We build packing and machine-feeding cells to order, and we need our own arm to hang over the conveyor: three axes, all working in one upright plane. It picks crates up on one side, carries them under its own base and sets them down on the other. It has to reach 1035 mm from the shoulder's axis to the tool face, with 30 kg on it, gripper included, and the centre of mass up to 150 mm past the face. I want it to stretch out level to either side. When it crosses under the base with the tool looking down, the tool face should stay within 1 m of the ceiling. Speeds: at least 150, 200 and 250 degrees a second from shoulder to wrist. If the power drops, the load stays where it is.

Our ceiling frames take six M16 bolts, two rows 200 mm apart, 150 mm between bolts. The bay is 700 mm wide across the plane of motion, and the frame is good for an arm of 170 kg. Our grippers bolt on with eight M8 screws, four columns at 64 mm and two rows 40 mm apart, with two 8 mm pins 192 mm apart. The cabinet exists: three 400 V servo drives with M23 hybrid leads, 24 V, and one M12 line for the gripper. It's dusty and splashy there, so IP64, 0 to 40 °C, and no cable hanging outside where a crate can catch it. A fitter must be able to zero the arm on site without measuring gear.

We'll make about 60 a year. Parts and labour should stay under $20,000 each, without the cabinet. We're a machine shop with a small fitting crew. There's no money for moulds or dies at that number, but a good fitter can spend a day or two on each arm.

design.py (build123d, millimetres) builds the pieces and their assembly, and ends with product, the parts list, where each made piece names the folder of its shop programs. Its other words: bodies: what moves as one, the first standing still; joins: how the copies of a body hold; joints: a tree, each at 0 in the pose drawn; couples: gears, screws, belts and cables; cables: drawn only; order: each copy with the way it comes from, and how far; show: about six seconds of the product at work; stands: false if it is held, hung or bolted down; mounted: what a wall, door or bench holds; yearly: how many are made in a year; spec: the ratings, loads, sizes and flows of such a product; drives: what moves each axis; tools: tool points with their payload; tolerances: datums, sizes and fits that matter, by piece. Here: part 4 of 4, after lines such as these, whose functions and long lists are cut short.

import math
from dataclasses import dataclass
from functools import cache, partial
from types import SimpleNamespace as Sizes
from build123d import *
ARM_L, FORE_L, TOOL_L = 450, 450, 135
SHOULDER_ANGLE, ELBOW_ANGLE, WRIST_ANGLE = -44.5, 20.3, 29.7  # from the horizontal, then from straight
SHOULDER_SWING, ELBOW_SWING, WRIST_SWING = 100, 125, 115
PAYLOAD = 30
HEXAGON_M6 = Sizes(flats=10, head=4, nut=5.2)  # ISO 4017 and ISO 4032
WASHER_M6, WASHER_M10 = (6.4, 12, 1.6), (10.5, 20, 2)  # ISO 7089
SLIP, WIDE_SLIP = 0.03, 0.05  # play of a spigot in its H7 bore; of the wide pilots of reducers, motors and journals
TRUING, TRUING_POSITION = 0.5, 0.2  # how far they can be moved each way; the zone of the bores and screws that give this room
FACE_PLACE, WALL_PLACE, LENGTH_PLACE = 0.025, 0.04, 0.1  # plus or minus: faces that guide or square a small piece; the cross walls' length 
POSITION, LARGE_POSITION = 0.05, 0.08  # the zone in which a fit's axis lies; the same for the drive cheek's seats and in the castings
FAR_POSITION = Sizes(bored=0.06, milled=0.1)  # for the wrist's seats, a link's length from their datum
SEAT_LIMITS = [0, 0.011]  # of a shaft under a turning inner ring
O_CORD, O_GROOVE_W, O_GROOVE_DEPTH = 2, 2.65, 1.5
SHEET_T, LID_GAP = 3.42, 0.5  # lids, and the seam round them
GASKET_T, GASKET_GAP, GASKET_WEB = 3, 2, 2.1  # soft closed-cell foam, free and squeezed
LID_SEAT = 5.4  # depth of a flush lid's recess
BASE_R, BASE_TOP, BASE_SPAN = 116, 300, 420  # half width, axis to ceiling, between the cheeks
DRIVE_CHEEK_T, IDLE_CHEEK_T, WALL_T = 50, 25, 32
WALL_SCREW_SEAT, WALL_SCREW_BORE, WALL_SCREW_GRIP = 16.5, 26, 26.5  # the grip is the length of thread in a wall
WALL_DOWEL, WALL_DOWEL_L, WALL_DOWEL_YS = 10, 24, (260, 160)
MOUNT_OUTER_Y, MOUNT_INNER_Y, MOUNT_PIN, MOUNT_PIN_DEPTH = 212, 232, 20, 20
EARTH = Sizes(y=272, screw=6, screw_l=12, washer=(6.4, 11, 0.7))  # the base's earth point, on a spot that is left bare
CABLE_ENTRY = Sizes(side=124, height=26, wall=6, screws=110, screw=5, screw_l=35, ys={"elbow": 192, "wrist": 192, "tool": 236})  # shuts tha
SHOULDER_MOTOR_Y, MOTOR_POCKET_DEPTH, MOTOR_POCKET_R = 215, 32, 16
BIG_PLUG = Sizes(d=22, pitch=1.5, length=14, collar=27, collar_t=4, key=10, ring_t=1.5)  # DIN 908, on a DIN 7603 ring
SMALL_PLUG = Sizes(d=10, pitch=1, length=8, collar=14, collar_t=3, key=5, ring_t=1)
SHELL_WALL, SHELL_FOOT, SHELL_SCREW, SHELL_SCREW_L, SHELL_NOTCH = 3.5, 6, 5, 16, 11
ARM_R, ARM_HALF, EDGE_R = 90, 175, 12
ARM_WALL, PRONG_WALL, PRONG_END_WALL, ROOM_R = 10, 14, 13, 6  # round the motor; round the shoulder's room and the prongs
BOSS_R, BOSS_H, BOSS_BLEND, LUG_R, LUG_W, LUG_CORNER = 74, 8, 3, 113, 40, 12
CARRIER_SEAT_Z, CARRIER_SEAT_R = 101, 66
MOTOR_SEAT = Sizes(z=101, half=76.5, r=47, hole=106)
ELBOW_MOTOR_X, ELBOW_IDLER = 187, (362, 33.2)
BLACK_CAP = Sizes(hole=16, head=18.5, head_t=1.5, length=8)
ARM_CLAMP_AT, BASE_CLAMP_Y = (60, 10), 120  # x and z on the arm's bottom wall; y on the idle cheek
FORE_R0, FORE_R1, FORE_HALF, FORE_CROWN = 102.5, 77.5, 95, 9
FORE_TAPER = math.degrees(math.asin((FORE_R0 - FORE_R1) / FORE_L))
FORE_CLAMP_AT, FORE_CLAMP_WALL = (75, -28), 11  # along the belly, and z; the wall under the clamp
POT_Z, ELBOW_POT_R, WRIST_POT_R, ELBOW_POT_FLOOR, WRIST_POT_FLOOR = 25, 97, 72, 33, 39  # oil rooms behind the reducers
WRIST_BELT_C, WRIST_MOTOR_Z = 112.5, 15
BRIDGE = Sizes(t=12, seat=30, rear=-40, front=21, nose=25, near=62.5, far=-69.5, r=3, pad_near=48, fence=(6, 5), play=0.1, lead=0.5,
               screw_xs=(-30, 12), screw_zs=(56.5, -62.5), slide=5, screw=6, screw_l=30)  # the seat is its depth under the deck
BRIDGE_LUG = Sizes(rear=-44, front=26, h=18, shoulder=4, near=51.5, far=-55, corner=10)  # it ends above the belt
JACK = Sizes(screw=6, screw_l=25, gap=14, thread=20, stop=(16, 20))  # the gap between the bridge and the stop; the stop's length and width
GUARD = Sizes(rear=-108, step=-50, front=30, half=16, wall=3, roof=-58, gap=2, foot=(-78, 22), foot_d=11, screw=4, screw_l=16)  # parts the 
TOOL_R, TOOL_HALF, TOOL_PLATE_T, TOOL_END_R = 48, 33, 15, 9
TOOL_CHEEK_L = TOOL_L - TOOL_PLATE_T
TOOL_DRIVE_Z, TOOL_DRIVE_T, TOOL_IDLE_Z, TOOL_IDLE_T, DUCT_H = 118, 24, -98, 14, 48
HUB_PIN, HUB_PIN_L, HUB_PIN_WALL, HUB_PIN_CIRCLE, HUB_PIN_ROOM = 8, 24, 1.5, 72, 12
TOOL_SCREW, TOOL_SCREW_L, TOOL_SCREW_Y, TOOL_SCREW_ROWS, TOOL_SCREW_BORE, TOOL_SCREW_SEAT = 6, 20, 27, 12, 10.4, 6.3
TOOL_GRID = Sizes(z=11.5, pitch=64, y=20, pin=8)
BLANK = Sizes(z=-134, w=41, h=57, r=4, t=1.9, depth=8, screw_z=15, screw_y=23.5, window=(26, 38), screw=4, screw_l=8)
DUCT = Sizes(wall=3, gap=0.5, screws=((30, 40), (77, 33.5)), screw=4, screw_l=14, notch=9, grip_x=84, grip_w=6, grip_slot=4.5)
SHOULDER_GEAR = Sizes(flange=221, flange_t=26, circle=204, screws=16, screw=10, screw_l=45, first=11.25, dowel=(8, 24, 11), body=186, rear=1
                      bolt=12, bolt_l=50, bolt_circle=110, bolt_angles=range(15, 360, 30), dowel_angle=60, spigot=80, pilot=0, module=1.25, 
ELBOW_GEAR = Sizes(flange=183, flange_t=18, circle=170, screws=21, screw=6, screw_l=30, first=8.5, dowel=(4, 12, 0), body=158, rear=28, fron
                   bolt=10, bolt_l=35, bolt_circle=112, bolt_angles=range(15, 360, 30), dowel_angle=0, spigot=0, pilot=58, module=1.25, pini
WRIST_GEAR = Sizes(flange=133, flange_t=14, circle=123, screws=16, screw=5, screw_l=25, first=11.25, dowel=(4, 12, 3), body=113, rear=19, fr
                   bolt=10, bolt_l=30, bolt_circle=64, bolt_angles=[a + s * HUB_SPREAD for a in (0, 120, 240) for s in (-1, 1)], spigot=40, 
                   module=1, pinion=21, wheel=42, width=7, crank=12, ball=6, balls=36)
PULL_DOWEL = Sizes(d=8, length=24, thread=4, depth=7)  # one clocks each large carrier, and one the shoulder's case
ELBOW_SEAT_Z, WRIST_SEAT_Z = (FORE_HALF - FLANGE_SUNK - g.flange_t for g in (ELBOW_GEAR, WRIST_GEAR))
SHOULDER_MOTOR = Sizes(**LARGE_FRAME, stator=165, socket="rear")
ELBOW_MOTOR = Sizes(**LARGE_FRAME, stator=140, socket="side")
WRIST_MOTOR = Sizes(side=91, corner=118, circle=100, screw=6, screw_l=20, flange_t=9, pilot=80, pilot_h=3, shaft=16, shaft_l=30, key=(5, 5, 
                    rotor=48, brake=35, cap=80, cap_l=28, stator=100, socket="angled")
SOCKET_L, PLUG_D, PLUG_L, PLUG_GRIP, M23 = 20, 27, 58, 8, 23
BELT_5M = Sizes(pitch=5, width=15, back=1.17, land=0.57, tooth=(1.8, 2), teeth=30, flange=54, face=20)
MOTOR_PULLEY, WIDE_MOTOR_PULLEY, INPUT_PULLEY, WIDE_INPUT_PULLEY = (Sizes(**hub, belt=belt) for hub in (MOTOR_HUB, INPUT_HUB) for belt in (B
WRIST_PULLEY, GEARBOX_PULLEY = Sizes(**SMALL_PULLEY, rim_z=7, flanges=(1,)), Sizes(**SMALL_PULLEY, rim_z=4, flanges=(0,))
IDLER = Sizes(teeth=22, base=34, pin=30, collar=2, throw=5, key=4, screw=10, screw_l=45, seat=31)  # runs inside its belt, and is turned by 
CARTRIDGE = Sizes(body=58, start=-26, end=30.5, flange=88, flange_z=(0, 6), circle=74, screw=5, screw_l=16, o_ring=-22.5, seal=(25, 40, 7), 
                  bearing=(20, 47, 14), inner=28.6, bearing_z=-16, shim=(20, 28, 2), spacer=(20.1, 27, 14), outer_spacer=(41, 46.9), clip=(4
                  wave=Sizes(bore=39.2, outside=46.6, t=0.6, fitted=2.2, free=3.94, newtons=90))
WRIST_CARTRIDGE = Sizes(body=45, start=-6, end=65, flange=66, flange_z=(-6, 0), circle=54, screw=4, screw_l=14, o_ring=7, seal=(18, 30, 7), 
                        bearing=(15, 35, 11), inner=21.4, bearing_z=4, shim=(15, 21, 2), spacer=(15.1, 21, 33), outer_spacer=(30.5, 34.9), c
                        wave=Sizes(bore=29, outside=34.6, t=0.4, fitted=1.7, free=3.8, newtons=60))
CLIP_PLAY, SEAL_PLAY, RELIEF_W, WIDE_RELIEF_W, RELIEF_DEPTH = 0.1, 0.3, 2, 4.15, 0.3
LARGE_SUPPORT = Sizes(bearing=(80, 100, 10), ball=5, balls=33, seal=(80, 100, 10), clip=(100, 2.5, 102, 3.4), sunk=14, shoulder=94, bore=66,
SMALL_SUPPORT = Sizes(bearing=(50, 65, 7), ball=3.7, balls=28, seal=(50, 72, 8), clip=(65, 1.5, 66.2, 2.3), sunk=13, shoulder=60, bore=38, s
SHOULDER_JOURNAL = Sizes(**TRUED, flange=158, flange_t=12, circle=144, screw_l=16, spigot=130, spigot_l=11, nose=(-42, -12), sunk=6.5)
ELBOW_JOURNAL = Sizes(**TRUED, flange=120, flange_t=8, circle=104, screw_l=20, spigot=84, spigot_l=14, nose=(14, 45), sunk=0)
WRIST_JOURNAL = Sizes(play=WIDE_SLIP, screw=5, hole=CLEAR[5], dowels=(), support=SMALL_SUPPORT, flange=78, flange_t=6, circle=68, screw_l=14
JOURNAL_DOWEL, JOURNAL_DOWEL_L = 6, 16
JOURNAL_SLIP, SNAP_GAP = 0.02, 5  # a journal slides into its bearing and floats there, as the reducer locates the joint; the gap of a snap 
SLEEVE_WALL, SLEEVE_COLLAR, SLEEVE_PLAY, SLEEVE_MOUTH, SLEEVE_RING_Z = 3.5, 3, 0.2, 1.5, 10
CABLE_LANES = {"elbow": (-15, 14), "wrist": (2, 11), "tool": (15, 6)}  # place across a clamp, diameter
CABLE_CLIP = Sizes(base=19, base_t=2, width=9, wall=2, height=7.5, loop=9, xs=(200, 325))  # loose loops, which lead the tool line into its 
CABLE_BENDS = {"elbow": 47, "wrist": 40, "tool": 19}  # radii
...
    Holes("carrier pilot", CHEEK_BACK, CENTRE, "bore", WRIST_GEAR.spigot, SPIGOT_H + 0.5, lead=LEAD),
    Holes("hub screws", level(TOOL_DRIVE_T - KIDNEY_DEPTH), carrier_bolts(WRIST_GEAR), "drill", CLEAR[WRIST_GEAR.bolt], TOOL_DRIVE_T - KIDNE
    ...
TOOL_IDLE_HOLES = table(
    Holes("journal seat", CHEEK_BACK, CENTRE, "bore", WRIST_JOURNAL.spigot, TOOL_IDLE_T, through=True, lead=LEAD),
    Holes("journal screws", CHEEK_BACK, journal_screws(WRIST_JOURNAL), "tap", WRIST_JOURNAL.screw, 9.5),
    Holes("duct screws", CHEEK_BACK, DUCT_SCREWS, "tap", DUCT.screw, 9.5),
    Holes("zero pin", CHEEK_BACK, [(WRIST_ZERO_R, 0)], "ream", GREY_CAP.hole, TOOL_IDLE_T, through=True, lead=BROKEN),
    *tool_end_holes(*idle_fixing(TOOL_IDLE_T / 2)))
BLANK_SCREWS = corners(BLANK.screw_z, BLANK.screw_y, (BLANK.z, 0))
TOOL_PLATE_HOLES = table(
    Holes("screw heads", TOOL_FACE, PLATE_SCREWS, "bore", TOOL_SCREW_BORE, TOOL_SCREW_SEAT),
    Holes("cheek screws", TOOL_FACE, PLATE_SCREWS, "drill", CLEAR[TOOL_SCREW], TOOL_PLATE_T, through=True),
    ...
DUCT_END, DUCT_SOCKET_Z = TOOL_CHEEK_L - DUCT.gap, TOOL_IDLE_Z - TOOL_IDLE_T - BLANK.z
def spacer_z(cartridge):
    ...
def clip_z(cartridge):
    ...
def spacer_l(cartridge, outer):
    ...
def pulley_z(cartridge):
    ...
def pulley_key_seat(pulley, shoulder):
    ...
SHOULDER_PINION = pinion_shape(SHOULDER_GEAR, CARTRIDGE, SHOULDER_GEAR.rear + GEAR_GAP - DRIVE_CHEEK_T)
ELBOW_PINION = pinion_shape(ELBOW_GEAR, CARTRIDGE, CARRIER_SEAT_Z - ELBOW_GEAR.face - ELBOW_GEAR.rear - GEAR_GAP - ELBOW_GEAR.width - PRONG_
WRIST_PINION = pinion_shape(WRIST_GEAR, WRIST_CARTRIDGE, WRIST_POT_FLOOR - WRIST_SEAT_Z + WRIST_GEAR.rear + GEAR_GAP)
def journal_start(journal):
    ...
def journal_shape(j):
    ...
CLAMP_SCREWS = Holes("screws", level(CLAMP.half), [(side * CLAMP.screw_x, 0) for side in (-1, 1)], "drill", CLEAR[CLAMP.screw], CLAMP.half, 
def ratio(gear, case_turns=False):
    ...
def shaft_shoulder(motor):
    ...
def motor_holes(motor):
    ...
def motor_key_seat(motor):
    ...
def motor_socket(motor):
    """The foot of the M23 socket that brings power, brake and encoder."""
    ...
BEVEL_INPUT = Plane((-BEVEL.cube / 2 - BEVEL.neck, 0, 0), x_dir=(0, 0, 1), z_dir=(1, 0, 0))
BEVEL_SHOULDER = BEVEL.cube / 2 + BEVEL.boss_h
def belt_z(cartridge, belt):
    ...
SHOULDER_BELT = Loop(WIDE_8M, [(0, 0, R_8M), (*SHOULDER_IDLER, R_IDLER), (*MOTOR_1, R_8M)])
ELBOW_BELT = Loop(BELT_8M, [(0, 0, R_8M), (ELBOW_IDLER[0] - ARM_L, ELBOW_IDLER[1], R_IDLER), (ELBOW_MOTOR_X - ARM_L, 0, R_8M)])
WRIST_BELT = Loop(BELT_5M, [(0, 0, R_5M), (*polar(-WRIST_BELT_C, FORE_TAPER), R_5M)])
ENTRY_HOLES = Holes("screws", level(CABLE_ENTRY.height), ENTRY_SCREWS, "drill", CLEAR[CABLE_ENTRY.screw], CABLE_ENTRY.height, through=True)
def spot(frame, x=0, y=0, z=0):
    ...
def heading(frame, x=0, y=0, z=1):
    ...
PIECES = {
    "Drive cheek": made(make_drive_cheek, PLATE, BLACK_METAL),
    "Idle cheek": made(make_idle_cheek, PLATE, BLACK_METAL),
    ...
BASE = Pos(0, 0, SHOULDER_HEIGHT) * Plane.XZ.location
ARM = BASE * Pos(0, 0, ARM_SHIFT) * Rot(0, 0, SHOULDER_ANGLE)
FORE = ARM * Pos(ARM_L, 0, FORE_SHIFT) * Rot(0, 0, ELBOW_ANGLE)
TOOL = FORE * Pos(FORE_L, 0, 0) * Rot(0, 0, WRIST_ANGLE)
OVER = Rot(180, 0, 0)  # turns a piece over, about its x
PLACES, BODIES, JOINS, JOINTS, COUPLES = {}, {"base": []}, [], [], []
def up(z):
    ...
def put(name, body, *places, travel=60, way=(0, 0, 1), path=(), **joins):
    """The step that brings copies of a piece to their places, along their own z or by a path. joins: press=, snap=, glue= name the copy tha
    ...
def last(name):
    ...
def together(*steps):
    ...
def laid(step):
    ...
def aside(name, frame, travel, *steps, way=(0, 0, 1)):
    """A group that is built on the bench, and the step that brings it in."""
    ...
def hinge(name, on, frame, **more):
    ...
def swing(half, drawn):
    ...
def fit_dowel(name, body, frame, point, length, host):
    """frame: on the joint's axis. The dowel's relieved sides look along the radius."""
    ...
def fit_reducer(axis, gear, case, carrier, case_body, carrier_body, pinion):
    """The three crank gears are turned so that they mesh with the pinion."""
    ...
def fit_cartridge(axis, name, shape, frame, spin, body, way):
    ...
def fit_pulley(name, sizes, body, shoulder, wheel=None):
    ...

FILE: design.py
def fit_motor(axis, motor, frame, spin, body, key_name):
    rotor = f"{axis.lower()} rotor"
    hinge(rotor, body, frame, axis=heading(frame))
    return [together(*[put(f"{axis} motor {part}", body, frame) for part in ("stator", "brake", "encoder")], put(f"{axis} motor rotor", rotor, spin)),
            put(key_name, rotor, spin * motor_key_seat(motor).location, press=f"{axis} motor rotor-1")]


def fit_plug(motor, frame, body, *path):
    # Each cable comes with its plug and its socket on: the plug passes the journals, and the cable is laid into its clamps and the split entry; the order names no cables
    return put("Motor plug", body, frame * motor_socket(motor).location * up(SOCKET_L - PLUG_GRIP), path=path)


def fit_belt_drive(axis, loop, frame, motor, body, throw, wheels=("Input pulley", "Motor pulley")):
    """frame: the cartridge's seat; motor: the motor's flange; throw: the way in which the tensioner's screw stands off, which is along the belt."""
    pinion, rotor, idler = (f"{axis.lower()} {part}" for part in ("pinion", "rotor", "idler"))
    pin = frame * Location((*loop.wheels[1][:2], 0), throw)
    hinge(idler, body, pin)
    wheel, *fixing = fit_pulley("Motor pulley", MOTOR_PULLEY, rotor, motor * up(shaft_shoulder(SHOULDER_MOTOR)), wheels[1])
    steps = [*fit_pulley("Input pulley", INPUT_PULLEY, pinion, frame * loop.seat(0) * up(pulley_z(CARTRIDGE)), wheels[0]),
             # the belt lies round the flanged pulley, and slides on with it
             *aside(f"{axis.lower()} belt", frame, 80, wheel, laid(put(f"{axis} belt", body, frame * up(belt_z(CARTRIDGE, loop.belt))))), *fixing,
             together(put(f"{axis} tensioner pin", body, pin), put(f"{axis} tensioner wheel", idler, frame * loop.seat(1))),
             put("Tensioner screw, thread lock", body, pin * Pos(IDLER.throw, 0, IDLER.seat))]
    for follower, name in ((rotor, wheels[1]), (idler, f"{axis} tensioner wheel")):
        COUPLES.append({"follows": follower, "drive": pinion, "between": [last(name), last(wheels[0])], "belt": f"{axis} belt-1"})
    return steps


def fit_bearing(name, frame, body, inner_body):
    return together(put(f"{name} bearing outer ring", body, frame), put(f"{name} bearing balls", body, frame), put(f"{name} bearing inner ring", inner_body, frame))


def fit_support(name, support, centre, inner_body):
    side = FORE * Pos(*centre) * FORE_FAR_SIDE.location
    return [fit_bearing(name, side * up(-support.sunk - support.bearing[2]), "forearm", inner_body),
            put(f"{name} circlip", "forearm", side * up(-support.sunk), snap="Forearm-1"),
            put(f"{name} seal", "forearm", side * OVER, way=(0, 0, -1), press="Forearm-1")]


def fit_journal(axis, journal, frame, body):
    sleeve = "Wrist cable sleeve" if journal is WRIST_JOURNAL else "Cable sleeve"
    collar, steps = frame * up(journal_start(journal)), [put(f"{axis} journal", body, frame)]
    steps += aside(f"{axis.lower()} sleeve", collar, 60, put(sleeve, body, collar),
                   laid(put(f"{sleeve} O-ring", body, collar * up(SLEEVE_RING_Z), press=f"{axis} journal-1")), way=(0, 0, -1))  # it holds by its squeeze
    return aside(f"{axis.lower()} journal", frame, 120, *steps, way=(0, 0, -1))


def fix_journal(axis, journal, frame, body):
    """A journal with dowels is trued while its joint swings and its screws are snug; then they are tightened, and the dowels' holes are made through its flange."""
    steps = [put(f"{axis} journal screw", body, *journal_shape(journal).holes[0].seats(frame, journal.sunk))]
    if journal.dowels:
        steps.append(put("Journal dowel", body, *ARM_DOWELS[f"{axis.lower()} journal dowels"].seats(ARM, JOURNAL_DOWEL_L / 2), press="Upper arm-1"))
    return steps


def fit_oil_plug(name, plug, holes, frame, body):
    seat, = holes.seats(frame)
    return [put(f"{name} ring", body, seat), put(name, body, seat * up(plug.ring_t))]


def fit_clamp(frame, body, travel):
    top = frame * up(2 * CLAMP.half) * OVER
    return [put("Cable clamp", body, frame, travel=travel), put("Cable clamp", body, top, travel=travel, way=(0, 0, -1)),
            put("Clamp screw, thread lock", body, *CLAMP_SCREWS.seats(frame, -CLAMP.half), travel=travel)]


def fit_socket(name, body, panel, *seats):
    # The base is open below, so the backs of its sockets are potted onto their cables
    return [put(name, body, *seats, travel=15 if body == "tool" else 30, way=(0, 0, -1)), put(f"{name} nut", body, *[seat * up(panel) for seat in seats], travel=30)]


def fit_lid(name, gasket, face, sinks, body, *path):
    floor = face * up(-LID_SEAT)
    lid = floor * up(GASKET_GAP)
    return [put(gasket, body, floor, path=path), put("Lid spacer", body, *sinks.seats(floor, SHEET_T), travel=10), put(name, body, lid, path=path), put("Lid screw, thread lock", body, *sinks.seats(lid))]


def fit_cover(name, face, screws):
    foot = face * up(GASKET_GAP)
    return [put(f"{name} gasket", "base", face), put("Cover spacer", "base", *[face * Pos(x, y) for x, y in screws], travel=10), put(name, "base", foot),
            put("Cover screw, thread lock", "base", *[foot * Pos(x, y, SHELL_FOOT) for x, y in screws])]


def spun(frame, like):
    """The frame, turned about its z until its x lies as that of another."""
    return Plane(frame.position, x_dir=like.x_axis.direction, z_dir=frame.z_axis.direction).location


hinge("shoulder", "base", ARM, moves="upper arm", range=swing(SHOULDER_SWING, SHOULDER_ANGLE + 90))
hinge("elbow", "upper arm", FORE, moves="forearm", range=swing(ELBOW_SWING, ELBOW_ANGLE))
hinge("wrist", "forearm", TOOL, moves="tool", range=swing(WRIST_SWING, WRIST_ANGLE))

DRIVE_CHEEK, IDLE_CHEEK = BASE * up(BASE_SPAN / 2), BASE * up(-BASE_SPAN / 2 - IDLE_CHEEK_T)
FRONT_WALL, BACK_WALL = (BASE * Pos(side * (BASE_R - WALL_T), 0, 0) * Rot(0, side * 90, 0) for side in (1, -1))
TOP_PLATE = BASE * Plane((0, BASE_TOP - TOP_SEAT, 0), x_dir=(0, 0, 1), z_dir=(0, 1, 0)).location
CONNECTOR_PLATE = BACK_WALL * Pos(*BOARD_AT, WALL_T)
IDLE_OUTSIDE, ENTRY_AT = IDLE_CHEEK * Rot(0, 180, 0), IDLE_CHEEK * up(IDLE_CHEEK_T)
BASE_CLAMP = IDLE_CHEEK * Pos(0, BASE_CLAMP_Y) * OVER
ARM_CLAMP = ARM * ARM_BOTTOM.location * Pos(*ARM_CLAMP_AT, -ARM_WALL) * OVER
FORE_CLAMP = FORE * BELLY.location * Pos(*FORE_CLAMP_AT, -FORE_CLAMP_WALL) * Rot(0, 0, -90) * OVER
INPUT_1, INPUT_2, INPUT_3 = DRIVE_CHEEK * up(DRIVE_CHEEK_T), ARM * Pos(*ELBOW, PRONG_SEAT_Z), FORE * Pos(*WRIST, WRIST_POT_FLOOR) * OVER
PINION_1, PINION_2, PINION_3 = INPUT_1 * SHOULDER_BELT.seat(0), INPUT_2 * ELBOW_BELT.seat(0), INPUT_3 * WRIST_BELT.seat(0)
BEVEL_BOX = INPUT_3 * Pos(*WRIST_BELT.wheels[1][:2], WRIST_POT_FLOOR - WRIST_MOTOR_Z) * Rot(0, 0, FORE_TAPER)
FLANGE_1, FLANGE_2, FLANGE_3 = DRIVE_CHEEK * Pos(*MOTOR_1, MOTOR_POCKET_DEPTH), ARM * Pos(*MOTOR_2, MOTOR_SEAT.z), BEVEL_BOX * BEVEL_INPUT.location
ROTOR_1, ROTOR_2, BEVEL_OUTPUT = spun(FLANGE_1, INPUT_1 * SHOULDER_BELT.seat(2)), spun(FLANGE_2, INPUT_2 * ELBOW_BELT.seat(2)), spun(BEVEL_BOX, INPUT_3 * WRIST_BELT.seat(1))
CASE_1, CASE_2, CASE_3 = DRIVE_CHEEK * OVER, FORE * up(ELBOW_SEAT_Z), FORE * Pos(*WRIST, WRIST_SEAT_Z)
LOAD_RING_AT = ARM * up(SHOULDER_SEAT_Z) * OVER
BRIDGE_AT = FORE * DECK.location * Pos(GEARBOX_X, 0, -BRIDGE.seat - BRIDGE_SEAT_Z)
GUARD_AT = FORE * Pos(*WRIST, GUARD_FLOOR)
SHOULDER_JOURNAL_AT, ELBOW_JOURNAL_AT = ARM * up(-ARM_HALF), ARM * Pos(*ELBOW, -PRONG_SEAT_Z)
TOOL_DRIVE, TOOL_IDLE, TOOL_PLATE = TOOL * up(TOOL_DRIVE_Z), TOOL * up(TOOL_IDLE_Z - TOOL_IDLE_T), TOOL * TOOL_END.location
DUCT_AT = TOOL_IDLE * OVER
DUCT_SOCKET = DUCT_AT * Pos(DUCT_END - DUCT.wall, 0, DUCT_SOCKET_Z) * Rot(0, 90, 0)
PLATE_SOCKETS = {line: CONNECTOR_PLATE * Pos(*point) for line, point in BOARD_SOCKETS.items()}
CLIPS = [FORE * Pos(x, 0, GUARD_FLOOR) for x in CABLE_CLIP.xs]
BLANK_AT = TOOL_PLATE * up(TOOL_PLATE_T - BLANK.depth)


def fit_wall(name, frame):
    return aside(name.lower(), BASE, 30, put(name, "base", frame),
                 *[put("Mounting insert", "base", *WALL_HOLES[holes].seats(frame)) for holes in ("wall inserts", "ceiling inserts")],
                 put("Wall dowel", "base", *WALL_DOWEL_HOLES[name]["drive dowels"].seats(frame, WALL_DOWEL_L / 2), press=f"{name}-1"), way=(0, 0, -1))


def fit_wrist_drive():
    jack, = JACK_THREAD.seats(BRIDGE_AT)
    hinge("gearbox output", "forearm", BEVEL_BOX)
    COUPLES.extend([{"follows": "gearbox output", "drive": "wrist pinion", "between": ["Gearbox pulley-1", "Wrist pulley-1"], "belt": "Wrist belt-1"},
                    {"follows": "wrist rotor", "drive": "gearbox output", "ratio": 1, "between": ["Bevel gearbox input-1", "Bevel gearbox output-1"], "unit": True}])
    return aside("wrist drive", BRIDGE_AT, 130,
                 together(put("Bevel gearbox housing", "forearm", BEVEL_BOX), put("Bevel gearbox input", "wrist rotor", FLANGE_3), put("Bevel gearbox output", "gearbox output", BEVEL_OUTPUT)),
                 *aside("wrist motor", FLANGE_3, 40, *fit_motor("Wrist", WRIST_MOTOR, FLANGE_3, FLANGE_3, "forearm", "Wrist motor key"), way=(0, 0, -1)),
                 put("Wrist motor screw", "forearm", *motor_holes(WRIST_MOTOR).seats(FLANGE_3), travel=180),
                 put("Wrist pulley key", "gearbox output", BEVEL_OUTPUT * pulley_key_seat(GEARBOX_PULLEY, BEVEL_SHOULDER).location, path=[(0, 0, 5), (40, 0, 0)], press="Bevel gearbox output-1"),
                 *fit_pulley("Wrist pulley", GEARBOX_PULLEY, "gearbox output", BEVEL_OUTPUT * up(BEVEL_SHOULDER), wheel="Gearbox pulley"),
                 put("Gearbox bridge", "forearm", BRIDGE_AT),
                 put("Gearbox screw", "forearm", *GEARBOX_SCREWS.seats(BRIDGE_AT)),
                 *aside("jack bolt", jack, 30, put("Jack bolt", "forearm", jack * up(JACK.gap - HEXAGON_M6.head)), put("Jack lock nut", "forearm", jack, way=(0, 0, -1))))


def fit_wrist_belt():
    """It comes down beside the motor, round its socket and forward under the far lug, and slides onto the gearbox's pulley. Then the wrist's pulley comes through the far bearing's bore."""
    way_out = [(0, 0, 21), (-161, 0, 0), (0, 0, 10.5), (-24, 0, 0), (0, -39, 0), (0, 0, -8), (0, -80, 0)]
    return [put("Wrist belt", "forearm", INPUT_3 * up(belt_z(WRIST_CARTRIDGE, BELT_5M)), path=[spot(Rot(0, 0, FORE_TAPER), *move) for move in way_out]),
            *fit_pulley("Wrist pulley", WRIST_PULLEY, "wrist pinion", PINION_3 * up(pulley_z(WRIST_CARTRIDGE)))]


def fit_guard():
    return [{"group": "cable guard", "steps": [put("Cable guard", "forearm", GUARD_AT), put("Guard insert", "forearm", *GUARD_INSERTS.seats(GUARD_AT), travel=20, press="Cable guard-1")]},
            {"put": ["@cable guard"], "path": [spot(Rot(GUARD_AT.orientation), *move) for move in ((-190, 0, 0), (0, 0, 16), (0, 140, 0))]},
            put("Guard screw, thread lock", "forearm", *FORE_HOLES["guard screws"].seats(FORE))]


ORDER = [
    # the shoulder's drive, on the drive cheek
    put("Drive cheek", "base", DRIVE_CHEEK),
    *fit_reducer("Shoulder", SHOULDER_GEAR, CASE_1, spun(CASE_1, ARM), "base", "upper arm", PINION_1),
    *fit_cartridge("Shoulder", "Input", SHOULDER_PINION, INPUT_1, PINION_1, "base", (0, 0, 1)),
    *aside("shoulder motor", FLANGE_1, 100, *fit_motor("Shoulder", SHOULDER_MOTOR, FLANGE_1, ROTOR_1, "base", "Motor pulley key"), way=(0, 0, -1)),
    put("Motor screw", "base", *motor_holes(SHOULDER_MOTOR).seats(FLANGE_1), travel=260),
    *fit_belt_drive("Shoulder", SHOULDER_BELT, INPUT_1, ROTOR_1, "base", 90, ("Wide input pulley", "Wide motor pulley")),
    # the base
    *fit_wall("Front wall", FRONT_WALL),
    *fit_wall("Back wall", BACK_WALL),
    put("Drive cheek screw", "base", *DRIVE_CHEEK_HOLES["wall screws"].seats(DRIVE_CHEEK, WALL_SCREW_SEAT), travel=90),
    # the upper arm, with the elbow's motor
    put("Upper arm", "upper arm", ARM, travel=400, way=(0, 0, -1)),
    put("Load ring", "upper arm", LOAD_RING_AT, travel=390),
    put("Shoulder carrier screw", "upper arm", *LOAD_RING_HOLES.seats(LOAD_RING_AT), travel=390),
    *aside("elbow motor", FLANGE_2, 350, *fit_motor("Elbow", ELBOW_MOTOR, FLANGE_2, ROTOR_2, "upper arm", "Motor pulley key"), way=(0, 0, -1)),
    put("Motor screw", "upper arm", *motor_holes(ELBOW_MOTOR).seats(FLANGE_2), travel=300),
    *fit_journal("Shoulder", SHOULDER_JOURNAL, SHOULDER_JOURNAL_AT, "upper arm"),

    *fix_journal("Shoulder", SHOULDER_JOURNAL, SHOULDER_JOURNAL_AT, "upper arm"),
    # the idle cheek finds its place on the journal, and is bolted and dowelled there
    *aside("idle cheek", IDLE_OUTSIDE, 60,
           put("Idle cheek", "base", IDLE_CHEEK),
           put("Support seal", "base", IDLE_CHEEK * up(IDLE_CHEEK_T) * OVER, way=(0, 0, -1), press="Idle cheek-1"),
           fit_bearing("Support", IDLE_OUTSIDE * up(-LARGE_SUPPORT.bearing[2]), "base", "upper arm"),
           put("Bearing retainer", "base", IDLE_OUTSIDE),
           put("Lid screw, thread lock", "base", *RETAINER_SINKS.seats(IDLE_OUTSIDE)),
           put("Cable entry", "base", ENTRY_AT),
           put("Cable entry screw, thread lock", "base", *ENTRY_HOLES.seats(ENTRY_AT))),
    put("Idle cheek screw", "base", *IDLE_CHEEK_HOLES["wall screws"].seats(IDLE_CHEEK, WALL_SCREW_SEAT)),
    *[put("Idle cheek dowel", "base", *WALL_DOWEL_HOLES[wall]["idle dowels"].seats(frame, WALL_DOWEL_L / 2), press=f"{wall}-1") for wall, frame in (("Front wall", FRONT_WALL), ("Back wall", BACK_WALL))],
    # the forearm, built on the bench and slid into the fork
    *aside("forearm", ARM, 220,
           put("Forearm", "forearm", FORE),
           *fit_cartridge("Wrist", "Wrist input", WRIST_PINION, INPUT_3, PINION_3, "forearm", (0, 0, -1)),
           *fit_reducer("Wrist", WRIST_GEAR, CASE_3, spun(CASE_3, TOOL), "forearm", "tool", PINION_3),
           *fit_reducer("Elbow", ELBOW_GEAR, CASE_2, spun(CASE_2, ARM), "forearm", "upper arm", PINION_2),
           put("Cable clip", "forearm", CLIPS[1], path=[(0, 0, 40), (0, 130, 0)], glue="Forearm-1"),
           *fit_wrist_drive(),
           *fit_wrist_belt(),
           put("Bridge washer", "forearm", *[BRIDGE_AT * Pos(x, y, BRIDGE_H) for x, y in BRIDGE_SCREWS]),
           put("Bridge screw", "forearm", *[BRIDGE_AT * Pos(x, y, BRIDGE_H + WASHER_M6[2]) for x, y in BRIDGE_SCREWS]),
           put("Cable clip", "forearm", CLIPS[0], path=[(0, 0, 20), (0, 130, 0)], glue="Forearm-1"),
           *fit_support("Support", LARGE_SUPPORT, (0, 0), "upper arm"),
           *fit_support("Wrist support", SMALL_SUPPORT, WRIST, "tool"), way=(1, 0, 0)),
    # the loose journal takes the forearm's weight; the cartridge, turned into mesh, is the carrier's pilot; the journal is fixed last
    *fit_journal("Elbow", ELBOW_JOURNAL, ELBOW_JOURNAL_AT, "upper arm"),
    *fit_cartridge("Elbow", "Input", ELBOW_PINION, INPUT_2, PINION_2, "upper arm", (0, 0, 1)),
    put("Elbow carrier washer", "upper arm", *ARM_HOLES["elbow bolts"].seats(ARM)),
    put("Elbow carrier screw", "upper arm", *ARM_HOLES["elbow bolts"].seats(ARM, -WASHER_M10[2]), travel=100),
    # the screws are snug while the dowel is pressed in and clocks the carrier, so that they take its force into the prong; then they are tightened
    fit_dowel("Reducer dowel", "upper arm", ARM * Pos(*ELBOW, CARRIER_SEAT_Z), carrier_dowel(ELBOW_GEAR), PULL_DOWEL.length, "Elbow reducer carrier-1"),
    *fix_journal("Elbow", ELBOW_JOURNAL, ELBOW_JOURNAL_AT, "upper arm"),
    *fit_belt_drive("Elbow", ELBOW_BELT, INPUT_2, ROTOR_2, "upper arm", 180),
    # the tool bracket
    put("Tool drive cheek", "tool", TOOL_DRIVE),
    put("Wrist carrier screw", "tool", *TOOL_DRIVE_HOLES["hub screws"].seats(TOOL_DRIVE)),
    put("Hub pin", "tool", *[TOOL_DRIVE * Pos(x, y, -HUB_PIN_L / 2) for x, y in HUB_PINS], press="Wrist reducer carrier-1"),
    *aside("tool idle cheek", DUCT_AT, 60, put("Tool idle cheek", "tool", TOOL_IDLE), *fit_journal("Wrist", WRIST_JOURNAL, TOOL_IDLE, "tool"),
           *fix_journal("Wrist", WRIST_JOURNAL, TOOL_IDLE, "tool")),
    *[put("Tool dowel", "tool", *holes["dowels"].seats(frame, holes["dowels"].depth), press=cheek)
      for holes, frame, cheek in ((TOOL_DRIVE_HOLES, TOOL_DRIVE, "Tool drive cheek-1"), (TOOL_IDLE_HOLES, TOOL_IDLE, "Tool idle cheek-1"))],
    *aside("tool plate", TOOL_PLATE, 40, put("Tool plate", "tool", TOOL_PLATE), put("Tool insert, thread lock", "tool", *TOOL_PLATE_HOLES["tool inserts"].seats(TOOL_PLATE), glue="Tool plate-1")),
    put("Tool plate screw", "tool", *TOOL_PLATE_HOLES["cheek screws"].seats(TOOL_PLATE, TOOL_SCREW_SEAT)),
    # cables, oil and covers
    *aside("connector plate", CONNECTOR_PLATE, 40, put("Connector plate", "base", CONNECTOR_PLATE),
           *fit_socket("Motor socket", "base", SHEET_T, *[PLATE_SOCKETS[line] for line in ("shoulder", "elbow", "wrist")]),
           *fit_socket("Tool socket", "base", SHEET_T, PLATE_SOCKETS["tool"])),
    put("Lid screw, thread lock", "base", *CONNECTOR_SINKS.seats(CONNECTOR_PLATE)),
    put("Earth washer", "base", *EARTH_THREAD.seats(BACK_WALL)),
    put("Earth screw", "base", *EARTH_THREAD.seats(BACK_WALL, -EARTH.washer[2])),
    fit_plug(SHOULDER_MOTOR, FLANGE_1, "base", (0, 0, 20), (0, -150, 0)),
    fit_plug(ELBOW_MOTOR, FLANGE_2, "upper arm", (0, 0, 20), (100, 0, 0), (0, 130, 0)),
    # the guard slides over the tool line once that is laid: the line's socket doesn't pass under its roof
    *fit_guard(),
    fit_plug(WRIST_MOTOR, FLANGE_3, "forearm", (0, 0, 10), (0, 130, 0)),
    *fit_clamp(BASE_CLAMP, "base", 60),
    *fit_clamp(ARM_CLAMP, "upper arm", 200),
    *fit_clamp(FORE_CLAMP, "forearm", 220),
    put("Calibration cap", "tool", *TOOL_IDLE_HOLES["zero pin"].seats(TOOL_IDLE), press="Tool idle cheek-1"),
    put("Calibration cap", "upper arm", *ARM_HOLES["elbow zero pin"].seats(ARM), press="Upper arm-1"),
    {"group": "tool duct", "steps": [put("Tool duct", "tool", DUCT_AT), *fit_socket("Tool socket", "tool", DUCT.wall, DUCT_SOCKET), put("Tool duct gasket", "tool", DUCT_AT, way=(0, 0, -1))]},
    {"put": ["@tool duct"], "path": [spot(Rot(DUCT_AT.orientation), *move) for move in ((-7, 0, 0), (0, 0, 60))]},
    put("Duct screw, thread lock", "tool", *[DUCT_AT * Pos(x, y, SHELL_FOOT) for x, y in DUCT_SCREWS]),
    put("Blanking plate", "tool", BLANK_AT),
    put("Blanking screw", "tool", *[BLANK_AT * Pos(x, y, BLANK.t) for x, y in BLANK_SCREWS]),
    *[step for port in ("drain", "oil") for step in fit_oil_plug("Shoulder oil plug", BIG_PLUG, DRIVE_CHEEK_HOLES[f"{port} plug"], DRIVE_CHEEK, "base")],
    *[step for axis in ("elbow", "wrist") for port in ("drain", "oil") for step in fit_oil_plug("Oil plug", SMALL_PLUG, FORE_HOLES[f"{axis} {port} plug"], FORE, "forearm")],
    *fit_lid("Forearm lid", "Forearm gasket", FORE * DECK.location, DECK_SINKS, "forearm"),
    *fit_lid("Belt lid", "Belt lid gasket", ARM * ARM_SIDE.location, OVAL_LID_SCREWS, "upper arm"),
    *fit_lid("Cable lid", "Cable lid gasket", ARM * ARM_FAR_SIDE.location, FAR_LID_SINKS, "upper arm", (0, 0, 8), (30, 0, 0), (0, 0, 60)),
    *fit_lid("Hatch", "Hatch gasket", ARM * ARM_TOP.location, HATCH_SINKS, "upper arm"),
    put("Access cap", "upper arm", *ARM_HOLES["cap seats"].seats(ARM, BLACK_CAP.head_t), travel=12, press="Upper arm-1"),
    put("Calibration cap", "upper arm", *ARM_HOLES["key hole"].seats(ARM), press="Upper arm-1"),
    put("Calibration cap", "base", *IDLE_CHEEK_HOLES["zero pin"].seats(IDLE_CHEEK), press="Idle cheek-1"),
    *fit_cover("Belt cover", INPUT_1, COVER_SCREWS),
    *fit_cover("Cable hood", IDLE_OUTSIDE, HOOD_SCREWS),
    put("Top plate", "base", TOP_PLATE),
    put("Lid screw, thread lock", "base", *TOP_PLATE_SCREWS.seats(TOP_PLATE)),
]
COUPLES += [
    {"follows": "shoulder pinion", "drive": "shoulder", "ratio": ratio(SHOULDER_GEAR), "between": ["Shoulder pinion-1", "Shoulder crank gear-1"], "planet": True},
    {"follows": "elbow pinion", "drive": "elbow crank 1", "ratio": -ELBOW_GEAR.wheel / ELBOW_GEAR.pinion, "between": ["Elbow pinion-1", "Elbow crank gear-1"]},
    {"follows": "wrist pinion", "drive": "wrist", "ratio": ratio(WRIST_GEAR), "between": ["Wrist pinion-1", "Wrist crank gear-1"], "planet": True},
]


# ================================================================ cables
def via(body, frame, point, way):
    return [body, spot(frame, *point), heading(frame, *way)]


def from_socket(line):
    socket = SIGNAL_SOCKET if line == "tool" else POWER_SOCKET
    return via("base", PLATE_SOCKETS[line], (0, 0, -socket.tail), (0, 0, -1))


def to_motor(body, motor, frame):
    return via(body, frame * motor_socket(motor).location, (0, 0, SOCKET_L - PLUG_GRIP + PLUG_L), (0, 0, -1))


def bent(body, r, *corners):
    """Each corner between the first and the last, rounded by r: the beginning, middle and end of its bend."""
    corners, way = [Vector(corner) for corner in corners], []
    for before, corner, after in zip(corners, corners[1:], corners[2:]):
        come, go = (corner - before).normalized(), (after - corner).normalized()
        half = math.radians(come.get_angle(go)) / 2
        way += [(corner - come * r * math.tan(half), come), (corner + (go - come).normalized() * r * (1 / math.cos(half) - 1), come + go), (corner + go * r * math.tan(half), go)]
    return [via(body, Location(), point, along) for point, along in way]


def in_lane(clamp, line, y=0):
    return spot(clamp, CABLE_LANES[line][0], y, CLAMP.half)


def through_clamp(body, frame, line, way=1):
    """Into one face of a clamp and out of the other."""
    return [[body, in_lane(frame, line, side * way * CLAMP.width / 2), heading(frame, 0, way, 0)] for side in (-1, 1)]


def through_shoulder(line):
    """Through the cable entry and the idle cheek's window, down under the hood, along the shoulder's axis across the whole upper arm, and back into its clamp."""
    lane, outside, far = CABLE_LANES[line][0], -BASE_SPAN / 2 - IDLE_CHEEK_T, 120
    entry = [via("base", ENTRY_AT, (lane, CABLE_ENTRY.ys[line], z), (0, 0, -1)) for z in (CABLE_ENTRY.height, CABLE_ENTRY.height - CABLE_ENTRY.wall)]
    return [*entry, *through_clamp("base", BASE_CLAMP, line),
            via("base", BASE, (lane, 46, outside - 26), (0, -1, 0)), via("base", BASE, (lane, 0, outside + 20), (0, 0, 1)),
            *bent("upper arm", CABLE_BENDS["elbow"], spot(ARM, lane, 6, 0), spot(ARM, lane, 6, far), in_lane(ARM_CLAMP, line, ARM_CLAMP_AT[1] - far), in_lane(ARM_CLAMP, line)),
            *through_clamp("upper arm", ARM_CLAMP, line)]


def to_shoulder_motor():
    socket, plug = PLATE_SOCKETS["shoulder"] * up(-POWER_SOCKET.tail), FLANGE_1 * motor_socket(SHOULDER_MOTOR).location
    return [*bent("base", CABLE_BENDS["elbow"] - 3, spot(socket), spot(socket, 0, 0, -9), spot(plug, 0, 0, 133), spot(plug)), to_motor("base", SHOULDER_MOTOR, FLANGE_1)]


def to_elbow_motor():
    plug = FLANGE_2 * motor_socket(ELBOW_MOTOR).location
    return [*bent("upper arm", CABLE_BENDS["elbow"] - 3, in_lane(ARM_CLAMP, "elbow"), in_lane(ARM_CLAMP, "elbow", 24), spot(plug, 0, 0, 128), spot(plug)), to_motor("upper arm", ELBOW_MOTOR, FLANGE_2)]


def through_elbow(line, z, y):
    """Past the elbow's motor at z, loose along the far prong, along the elbow's axis at y, and down to the forearm's clamp."""
    r, lane = CABLE_BENDS["wrist"], FORE_CLAMP_AT[1] - CABLE_LANES[line][0]
    return [*bent("upper arm", r, in_lane(ARM_CLAMP, line), in_lane(ARM_CLAMP, line, ARM_CLAMP_AT[1] - z), spot(ARM, ELBOW_MOTOR_X, -60, z)),
            via("upper arm", ARM, (ELBOW_MOTOR_X + 40, -60, z), (1, 0, 0)), via("upper arm", ARM, (ARM_L - 45, y, -160), (1, 0, 0)), via("upper arm", ARM, (ARM_L, y, -115), (0, 0, 1)),
            *bent("forearm", r if line == "wrist" else 30, spot(FORE, 0, y, -FORE_HALF), spot(FORE, 0, y, lane), in_lane(FORE_CLAMP, line, FORE_CLAMP_AT[0]), in_lane(FORE_CLAMP, line)),
            *through_clamp("forearm", FORE_CLAMP, line, -1)]


def to_wrist_motor():
    plug = FLANGE_3 * motor_socket(WRIST_MOTOR).location
    return [*bent("forearm", CABLE_BENDS["wrist"], in_lane(FORE_CLAMP, "wrist"), in_lane(FORE_CLAMP, "wrist", -170), spot(plug, 0, 0, 116), spot(plug)), to_motor("forearm", WRIST_MOTOR, FLANGE_3)]


def through_wrist():
    """Loose along the forearm's far wall and through the guard, along the wrist's axis, once round inside the duct, and through its grip."""
    z, r, lane = DUCT_SOCKET_Z + 9, CABLE_BENDS["tool"], (GUARD.roof + boss_z(SMALL_SUPPORT)) / 2
    loop = [(8, 0, 0), (8, 0, z), (7 - 2 * r, 0, z), (7 - 2 * r, 2 * r + 0.5, z), (2, 2 * r + 0.5, z), (58, 0, DUCT_SOCKET_Z), (DUCT.grip_x, 0, DUCT_SOCKET_Z)]
    return [*[via("forearm", clip, (side * CABLE_CLIP.width / 2, 0, CABLE_CLIP.height), (1, 0, 0)) for clip in CLIPS for side in (-1, 1)],
            via("forearm", FORE, (FORE_L + GUARD.step, 0, lane), (1, 0, 0)),
            *bent("forearm", r, spot(FORE, 0, 0, lane), spot(FORE, *WRIST, lane), spot(FORE, *WRIST, -FORE_HALF)),
            *bent("tool", r, *[spot(DUCT_AT, *corner) for corner in loop]),
            *[via("tool", DUCT_AT, (DUCT.grip_x + side * DUCT.grip_w / 2, 0, DUCT_SOCKET_Z), (1, 0, 0)) for side in (-1, 1)], via("tool", DUCT_SOCKET, (0, 0, -SIGNAL_SOCKET.tail), (0, 0, 1))]


def cable(d, finish, *through):
    return {"d": d, "finish": finish, "through": list(through)}


def fit(d, size, z, frame=Location(), position=POSITION):
    """A round face that is held to its size and its place, by a point on its skin."""
    return {"at": spot(frame, d / 2, 0, z), "d": d, "size": size, "position": position, "ra": 1.6}


def fits(patterns, *names, position=POSITION):
    return [fit(patterns[name].d, "H7", -0.8 * patterns[name].depth, seat, position) for name in names for seat in patterns[name].seats()]


def placed(point, within=FACE_PLACE):
    """A plane face that is held to its place, by a point on it."""
    return {"at": list(point), "place": within}


def reamed_together(patterns, *names):
    """Holes that are made at assembly have a size, and no place of their own."""
    return [{word: fact for word, fact in feature.items() if word != "position"} for feature in fits(patterns, *names)]


def roomy(patterns, *names):
    """The holes that leave a trued piece its room have a place, and a general size."""
    return [{word: feature[word] for word in ("at", "d", "position")} for feature in fits(patterns, *names, position=TRUING_POSITION)]


def drawing(face, features):
    """face: a point on datum A; the first two features are B and C."""
    return {"general": "ISO 2768-mK", "datums": [list(face), *[feature["at"] for feature in features[:2]]], "features": features}


def housing_drawing(c):
    pilot = [fit(c.body - SLIP, "js6", c.o_ring + side * O_GROOVE_W * 0.75) for side in (1, -1)]
    return drawing((c.circle / 2, 0, 0), [fit(c.bearing[1], "H7", spacer_z(c)), *pilot, fit(c.seal[1], "H8", c.start + c.seal[2] / 2),
                                          placed(((c.web + c.bearing[1]) / 4, 0, c.bearing_z), POSITION),
                                          placed(((c.clip[0] + c.clip[2]) / 4, 0, clip_z(c) + c.clip[1] + CLIP_PLAY), POSITION)])


def spacer_drawing(c, outer):
    bore, outside = c.outer_spacer if outer else c.spacer[:2]
    r, length = (bore + outside) / 4, spacer_l(c, outer)
    return drawing((r, 0, 0), [fit(bore, "H11", length / 2), placed((r, 0, length), LENGTH_PLACE if outer else POSITION)])


def pinion_drawing(shape):
    c, (cone, shoulder) = shape.cartridge, shape.cone
    return drawing(((c.bearing[0] + c.lead_in) / 4, 0, shoulder), [fit(c.bearing[0], SEAT_LIMITS, spacer_z(c)), fit(c.seal[0], "h8", cone - c.seal[2] / 2)])


def journal_drawing(j):
    nose, holes = fit(j.support.bearing[0] - JOURNAL_SLIP, "js5", sum(j.nose) / 2), table(*journal_shape(j).holes)
    face, spigot = (*polar(j.circle / 2, 30), 0), j.spigot - j.play
    if not j.dowels:
        return drawing(face, [fit(spigot, "js6", j.spigot_l / 2), nose])
    return drawing(face, [nose, *reamed_together(holes, "dowels"), fit(spigot, "h11", j.spigot_l / 2, position=TRUING_POSITION), *roomy(holes, "flange screws")])


def wall_drawing(name):
    """The two walls square the cheeks, so their lengths are held alike."""
    dowels = WALL_DOWEL_HOLES[name]
    drive, idle = (spot(holes.plane.location, MOUNT_OUTER_Y) for holes in dowels.values())
    return drawing(drive, [*fits(dowels, "drive dowels"), *fits(WALL_HOLES, "mounting pins"), *reamed_together(dowels, "idle dowels"), *roomy(WALL_HOLES, "cheek screws 1", "cheek screws 2"),
                           placed(idle, WALL_PLACE)])


def tool_cheek_drawing(patterns, seat, pin):
    return drawing((TOOL_CHEEK_L / 1.5, 0, 0), [*fits(patterns, seat, "dowels", pin), placed((TOOL_CHEEK_L, TOOL_HALF - 1, 1))])


def copies(name):
    shape = PIECES[name]["make"]()
    return [place * shape for place in PLACES[name]]


def tool_down(x, z):
    bend = math.degrees(2 * math.acos(math.hypot(x, z) / (ARM_L + FORE_L)))
    arm = math.degrees(math.atan2(x, z)) - 90 - bend / 2
    return round(arm - SHOULDER_ANGLE), round(bend - ELBOW_ANGLE), round(-90 - arm - bend - WRIST_ANGLE)


PICK_AND_PLACE = [(tool_down(650, 250), 0.9), (tool_down(650, 440), 0.5), (tool_down(650, 250), 0.5), (tool_down(330, 330), 0.35), (tool_down(0, 425), 0.35),
                  (tool_down(-280, 370), 0.4), (tool_down(-280, 435), 0.4), (tool_down(-280, 370), 0.4), (tool_down(0, 425), 0.4), (tool_down(330, 330), 0.35),
                  (tool_down(650, 250), 0.35), ((0, 0, 0), 1)]


if __name__ == "__main__":
    assembly = Compound(children=[
        *copies("Drive cheek"),  # Drive cheek
        *copies("Idle cheek"),  # Idle cheek
        *copies("Front wall"),  # Front wall
        *copies("Back wall"),  # Back wall
        *copies("Top plate"),  # Top plate
        *copies("Connector plate"),  # Connector plate
        *copies("Bearing retainer"),  # Bearing retainer
        *copies("Belt cover"),  # Belt cover
        *copies("Cable hood"),  # Cable hood
        *copies("Upper arm"),  # Upper arm
        *copies("Belt lid"),  # Belt lid
        *copies("Cable lid"),  # Cable lid
        *copies("Hatch"),  # Hatch
        *copies("Forearm"),  # Forearm
        *copies("Forearm lid"),  # Forearm lid
        *copies("Gearbox bridge"),  # Gearbox bridge
        *copies("Tool drive cheek"),  # Tool drive cheek
        *copies("Tool idle cheek"),  # Tool idle cheek
        *copies("Tool plate"),  # Tool plate
        *copies("Blanking plate"),  # Blanking plate
        *copies("Tool duct"),  # Tool duct
        *copies("Belt cover gasket"),  # Belt cover gasket
        *copies("Cable hood gasket"),  # Cable hood gasket
        *copies("Belt lid gasket"),  # Belt lid gasket
        *copies("Cable lid gasket"),  # Cable lid gasket
        *copies("Hatch gasket"),  # Hatch gasket
        *copies("Forearm gasket"),  # Forearm gasket
        *copies("Tool duct gasket"),  # Tool duct gasket
        *copies("Input housing"),  # Input housing
        *copies("Wrist input housing"),  # Wrist input housing
        *copies("Shoulder pinion"),  # Shoulder pinion
        *copies("Elbow pinion"),  # Elbow pinion
        *copies("Wrist pinion"),  # Wrist pinion
        *copies("Shoulder journal"),  # Shoulder journal
        *copies("Elbow journal"),  # Elbow journal
        *copies("Wrist journal"),  # Wrist journal
        *copies("Cable sleeve"),  # Cable sleeve
        *copies("Wrist cable sleeve"),  # Wrist cable sleeve
        *copies("Cable clamp"),  # Cable clamp
        *copies("Load ring"),  # Load ring
        *copies("Input spacer"),  # Input spacer
        *copies("Wrist input spacer"),  # Wrist input spacer
        *copies("Input outer spacer"),  # Input outer spacer
        *copies("Wrist input outer spacer"),  # Wrist input outer spacer
        *copies("Cable guard"),  # Cable guard
        *copies("Shoulder reducer case"),  # Shoulder reducer case
        *copies("Shoulder reducer carrier"),  # Shoulder reducer carrier
        *copies("Shoulder main bearing"),  # Shoulder main bearing
        *copies("Shoulder output seal"),  # Shoulder output seal
        *copies("Shoulder crank gear"),  # Shoulder crank gear
        *copies("Shoulder reducer O-ring"),  # Shoulder reducer O-ring
        *copies("Shoulder case screw"),  # Shoulder case screw
        *copies("Shoulder carrier screw"),  # Shoulder carrier screw
        *copies("Elbow reducer case"),  # Elbow reducer case
        *copies("Elbow reducer carrier"),  # Elbow reducer carrier
        *copies("Elbow main bearing"),  # Elbow main bearing
        *copies("Elbow output seal"),  # Elbow output seal
        *copies("Elbow crank gear"),  # Elbow crank gear
        *copies("Elbow reducer O-ring"),  # Elbow reducer O-ring
        *copies("Elbow case screw"),  # Elbow case screw
        *copies("Elbow carrier screw"),  # Elbow carrier screw
        *copies("Wrist reducer case"),  # Wrist reducer case
        *copies("Wrist reducer carrier"),  # Wrist reducer carrier
        *copies("Wrist main bearing"),  # Wrist main bearing
        *copies("Wrist output seal"),  # Wrist output seal
        *copies("Wrist crank gear"),  # Wrist crank gear
        *copies("Wrist reducer O-ring"),  # Wrist reducer O-ring
        *copies("Wrist case screw"),  # Wrist case screw
        *copies("Wrist carrier screw"),  # Wrist carrier screw
        *copies("Shoulder motor stator"),  # Shoulder motor stator
        *copies("Shoulder motor rotor"),  # Shoulder motor rotor
        *copies("Shoulder motor brake"),  # Shoulder motor brake
        *copies("Shoulder motor encoder"),  # Shoulder motor encoder
        *copies("Elbow motor stator"),  # Elbow motor stator
        *copies("Elbow motor rotor"),  # Elbow motor rotor
        *copies("Elbow motor brake"),  # Elbow motor brake
        *copies("Elbow motor encoder"),  # Elbow motor encoder
        *copies("Wrist motor stator"),  # Wrist motor stator
        *copies("Wrist motor rotor"),  # Wrist motor rotor
        *copies("Wrist motor brake"),  # Wrist motor brake
        *copies("Wrist motor encoder"),  # Wrist motor encoder
        *copies("Bevel gearbox housing"),  # Bevel gearbox housing
        *copies("Bevel gearbox input"),  # Bevel gearbox input
        *copies("Bevel gearbox output"),  # Bevel gearbox output
        *copies("Motor pulley"),  # Motor pulley
        *copies("Motor pulley key"),  # Motor pulley key
        *copies("Motor pulley washer"),  # Motor pulley washer
        *copies("Motor pulley screw, thread lock"),  # Motor pulley screw, thread lock
        *copies("Input pulley"),  # Input pulley
        *copies("Input pulley key"),  # Input pulley key
        *copies("Input pulley washer"),  # Input pulley washer
        *copies("Input pulley screw, thread lock"),  # Input pulley screw, thread lock
        *copies("Wide motor pulley"),  # Wide motor pulley
        *copies("Wide input pulley"),  # Wide input pulley
        *copies("Wrist pulley"),  # Wrist pulley
        *copies("Wrist pulley key"),  # Wrist pulley key
        *copies("Wrist pulley washer"),  # Wrist pulley washer
        *copies("Wrist pulley screw, thread lock"),  # Wrist pulley screw, thread lock
        *copies("Gearbox pulley"),  # Gearbox pulley
        *copies("Cable sleeve O-ring"),  # Cable sleeve O-ring
        *copies("Wrist cable sleeve O-ring"),  # Wrist cable sleeve O-ring
        *copies("Wrist motor key"),  # Wrist motor key
        *copies("Shoulder tensioner pin"),  # Shoulder tensioner pin
        *copies("Shoulder tensioner wheel"),  # Shoulder tensioner wheel
        *copies("Elbow tensioner pin"),  # Elbow tensioner pin
        *copies("Elbow tensioner wheel"),  # Elbow tensioner wheel
        *copies("Shoulder belt"),  # Shoulder belt
        *copies("Elbow belt"),  # Elbow belt
        *copies("Wrist belt"),  # Wrist belt
        *copies("Input bearing outer ring"),  # Input bearing outer ring
        *copies("Input bearing inner ring"),  # Input bearing inner ring
        *copies("Input shim"),  # Input shim
        *copies("Input seal"),  # Input seal
        *copies("Input wave washer"),  # Input wave washer
        *copies("Input circlip"),  # Input circlip
        *copies("Input O-ring"),  # Input O-ring
        *copies("Input housing screw"),  # Input housing screw
        *copies("Wrist input bearing outer ring"),  # Wrist input bearing outer ring
        *copies("Wrist input bearing inner ring"),  # Wrist input bearing inner ring
        *copies("Wrist input shim"),  # Wrist input shim
        *copies("Wrist input seal"),  # Wrist input seal
        *copies("Wrist input wave washer"),  # Wrist input wave washer
        *copies("Wrist input circlip"),  # Wrist input circlip
        *copies("Wrist input O-ring"),  # Wrist input O-ring

        *copies("Wrist input housing screw"),  # Wrist input housing screw
        *copies("Support bearing outer ring"),  # Support bearing outer ring
        *copies("Support bearing inner ring"),  # Support bearing inner ring
        *copies("Support bearing balls"),  # Support bearing balls
        *copies("Support seal"),  # Support seal
        *copies("Support circlip"),  # Support circlip
        *copies("Wrist support bearing outer ring"),  # Wrist support bearing outer ring
        *copies("Wrist support bearing inner ring"),  # Wrist support bearing inner ring
        *copies("Wrist support bearing balls"),  # Wrist support bearing balls
        *copies("Wrist support seal"),  # Wrist support seal
        *copies("Wrist support circlip"),  # Wrist support circlip
        *copies("Shoulder oil plug"),  # Shoulder oil plug
        *copies("Shoulder oil plug ring"),  # Shoulder oil plug ring
        *copies("Oil plug"),  # Oil plug
        *copies("Oil plug ring"),  # Oil plug ring
        *copies("Motor socket"),  # Motor socket
        *copies("Motor socket nut"),  # Motor socket nut
        *copies("Tool socket"),  # Tool socket
        *copies("Tool socket nut"),  # Tool socket nut
        *copies("Motor plug"),  # Motor plug
        *copies("Cable entry"),  # Cable entry
        *copies("Cable clip"),  # Cable clip
        *copies("Earth screw"),  # Earth screw
        *copies("Earth washer"),  # Earth washer
        *copies("Cable entry screw, thread lock"),  # Cable entry screw, thread lock
        *copies("Mounting insert"),  # Mounting insert
        *copies("Tool insert, thread lock"),  # Tool insert, thread lock
        *copies("Access cap"),  # Access cap
        *copies("Calibration cap"),  # Calibration cap
        *copies("Wall dowel"),  # Wall dowel
        *copies("Idle cheek dowel"),  # Idle cheek dowel
        *copies("Journal dowel"),  # Journal dowel
        *copies("Reducer dowel"),  # Reducer dowel
        *copies("Small reducer dowel"),  # Small reducer dowel
        *copies("Elbow carrier washer"),  # Elbow carrier washer
        *copies("Hub pin"),  # Hub pin
        *copies("Tool dowel"),  # Tool dowel
        *copies("Drive cheek screw"),  # Drive cheek screw
        *copies("Idle cheek screw"),  # Idle cheek screw
        *copies("Motor screw"),  # Motor screw
        *copies("Wrist motor screw"),  # Wrist motor screw
        *copies("Tensioner screw, thread lock"),  # Tensioner screw, thread lock
        *copies("Shoulder journal screw"),  # Shoulder journal screw
        *copies("Elbow journal screw"),  # Elbow journal screw
        *copies("Wrist journal screw"),  # Wrist journal screw
        *copies("Gearbox screw"),  # Gearbox screw
        *copies("Bridge screw"),  # Bridge screw
        *copies("Bridge washer"),  # Bridge washer
        *copies("Jack bolt"),  # Jack bolt
        *copies("Jack lock nut"),  # Jack lock nut
        *copies("Guard insert"),  # Guard insert
        *copies("Guard screw, thread lock"),  # Guard screw, thread lock
        *copies("Clamp screw, thread lock"),  # Clamp screw, thread lock
        *copies("Cover screw, thread lock"),  # Cover screw, thread lock
        *copies("Duct screw, thread lock"),  # Duct screw, thread lock
        *copies("Tool plate screw"),  # Tool plate screw
        *copies("Lid spacer"),  # Lid spacer
        *copies("Cover spacer"),  # Cover spacer
        *copies("Blanking screw"),  # Blanking screw
        *copies("Lid screw, thread lock"),  # Lid screw, thread lock
    ])

product = {
    "name": "Articulated robot arm, three axes, 30 kg, reach 1035, ceiling-mounted",
    "yearly": 60,  # built to order; an estimate
    "pieces": {name: {word: fact for word, fact in piece.items() if word != "make"} for name, piece in PIECES.items()},
    "stands": False,
    "mounted": ["Front wall-1", "Back wall-1"],
    "bodies": BODIES,
    "joins": JOINS,
    "joints": JOINTS,
    "couples": COUPLES,
    "drives": [{"joint": axis.lower(), "by": [f"{axis} motor stator-1", f"{axis} motor rotor-1"], "rated": rated, "peak": peak, "speed": speed, "brake": True}
               for axis, rated, peak, speed in (("Shoulder", 1225, 2450, 180), ("Elbow", 600, 1500, 225), ("Wrist", 210, 330, 330))],
    "tools": [{"on": "Tool plate-1", "at": spot(TOOL_PLATE, TOOL_GRID.z, 0, TOOL_PLATE_T), "payload_kg": PAYLOAD}],
    # Supply, all from the control cabinet, which fuses each rail, and whose stop button and safe torque off cut the three servo drives and drop the brakes:
    #   servo drive 1, 400 V, 11 A (22 A peak): shoulder motor, by the first 14 mm hybrid cable (4 x 2.5 mm2 with earth, two shielded pairs)
    #   servo drive 2, 400 V, 9 A (18 A peak): elbow motor, by the second 14 mm hybrid cable
    #   servo drive 3, 400 V, 3.4 A (7 A peak): wrist motor, by the 11 mm hybrid cable (4 x 1 mm2 with earth, two shielded pairs)
    #   brakes, 24 V, 1 + 1 + 0.7 A: each from its drive's brake output, on one pair of its motor's cable
    #   encoders and winding temperature, 9 V, 0.2 A: each to its drive's feedback input, on the other pair
    #   tool line, 24 V, 2 A and six signals: from the controller's I/O, by the 6 mm cable to the socket behind the blanking plate
    #   earth: the base by its earth screw, upper arm and forearm by the earth core of the motor that each carries; the tool bracket has 24 V only
    # The cables are made for 180 degrees of twist a metre. They are gripped on both sides of each joint, with 0.6 m free at the shoulder, 0.75 at the elbow and 0.65 at the wrist.
    # Their jackets are polyurethane
    "cables": [
        cable(CABLE_LANES["elbow"][1], "orange rubber", from_socket("shoulder"), *to_shoulder_motor()),
        cable(CABLE_LANES["elbow"][1], "orange rubber", from_socket("elbow"), *through_shoulder("elbow"), *to_elbow_motor()),
        cable(CABLE_LANES["wrist"][1], "orange rubber", from_socket("wrist"), *through_shoulder("wrist"), *through_elbow("wrist", -146, 6), *to_wrist_motor()),
        cable(CABLE_LANES["tool"][1], "grey rubber", from_socket("tool"), via("base", BASE, (-35, 246, -115), (1, 0, -1)), *through_shoulder("tool"), *through_elbow("tool", -130, -9), *through_wrist()),
    ],
    "tolerances": {
        "Drive cheek": drawing((0, BASE_R, 0), fits(DRIVE_CHEEK_HOLES, "reducer seat", "case dowel", "cartridge seat", "motor pilot", position=LARGE_POSITION) + fits(DRIVE_CHEEK_HOLES, "dowels")),
        "Idle cheek": drawing((0, BASE_R, IDLE_CHEEK_T), fits(IDLE_CHEEK_HOLES, "bearing seat", "dowels", "seal seat", "zero pin") + roomy(IDLE_CHEEK_HOLES, "wall screws")),
        **{wall: wall_drawing(wall) for wall in WALL_DOWEL_HOLES},
        "Upper arm": drawing((BOSS_R - 2 * BOSS_BLEND, 0, ARM_BOSS_Z), [
            *fits({**ARM_HOLES, **ARM_BACK_SEATS}, "carrier pilot", "cartridge seat", "motor pilot", "shoulder dowel", "elbow dowel", "shoulder zero pin", "elbow zero pin", position=LARGE_POSITION),
            *roomy(ARM_HOLES, *[f"{joint} journal {name}" for joint in ("shoulder", "elbow") for name in ("seat", "screws")]),
            *reamed_together(ARM_DOWELS, *ARM_DOWELS), placed((*polar(ELBOW_GEAR.bolt_circle / 2, 30, ELBOW), CARRIER_SEAT_Z), POSITION),
            placed((*polar(ELBOW_JOURNAL.circle / 2, 30, ELBOW), -PRONG_SEAT_Z), POSITION), placed((*polar(SHOULDER_JOURNAL.circle / 2, 30), -ARM_HALF), POSITION)]),
        "Forearm": drawing((ELBOW_GEAR.circle / 2, 0, ELBOW_SEAT_Z), [
            *fits(FORE_HOLES, "elbow reducer seat", position=LARGE_POSITION), *fits(FORE_HOLES, "wrist reducer seat", position=FAR_POSITION.milled),
            *fits(FORE_HOLES, "elbow bearing seat"), *fits(FORE_HOLES, "wrist bearing seat", position=FAR_POSITION.bored),
            *fits(FORE_HOLES, "cartridge seat", "elbow case dowel", "wrist case dowel", "zero pins", position=LARGE_POSITION),
            *[placed(spot(DECK.location, GEARBOX_X, -z, BRIDGE_LUG.shoulder / 2 - BRIDGE.seat), WALL_PLACE) for z in (BRIDGE.near, BRIDGE.far)]]),
        "Gearbox bridge": {"general": "ISO 2768-mK", "datums": [[0, -BRIDGE.screw_zs[0], BRIDGE_SEAT_Z], [0, BRIDGE_ENDS[0], BRIDGE_H - 1], [BRIDGE.rear, 0, BRIDGE_H - 1]],
                           "features": [placed((0, BRIDGE_ENDS[1], BRIDGE_H - 1)), placed((0, FENCE_Y, 1)), placed((0, 0, BRIDGE_FACE_Z), POSITION)]},
        "Tool drive cheek": tool_cheek_drawing(TOOL_DRIVE_HOLES, "carrier pilot", "accessory pin"),
        "Tool idle cheek": tool_cheek_drawing(TOOL_IDLE_HOLES, "journal seat", "zero pin"),
        "Tool plate": drawing((0, 0, 0), fits(TOOL_PLATE_HOLES, "dowels", "tool pins")),
        "Input housing": housing_drawing(CARTRIDGE),
        "Wrist input housing": housing_drawing(WRIST_CARTRIDGE),
        **{f"{name} {'outer ' * outer}spacer": spacer_drawing(c, outer) for name, c in (("Input", CARTRIDGE), ("Wrist input", WRIST_CARTRIDGE)) for outer in (False, True)},
        **{f"{axis} pinion": pinion_drawing(shape) for axis, shape in (("Shoulder", SHOULDER_PINION), ("Elbow", ELBOW_PINION), ("Wrist", WRIST_PINION))},
        **{f"{axis} journal": journal_drawing(journal) for axis, journal in (("Shoulder", SHOULDER_JOURNAL), ("Elbow", ELBOW_JOURNAL), ("Wrist", WRIST_JOURNAL))},
        "together": [["Upper arm", "Shoulder journal"], ["Upper arm", "Elbow journal"], ["Idle cheek", "Front wall"], ["Idle cheek", "Back wall"]],
    },
    "order": ORDER,
    "show": [{"move": dict(zip(("shoulder", "elbow", "wrist"), pose)), "seconds": seconds} for pose, seconds in PICK_AND_PLACE],
    "spec": {"grams": 152000, "ip": 64, "celsius": [0, 40], "mates": [["Mounting insert-1", "M16"], ["Tool insert, thread lock-1", "M8"]]},
}
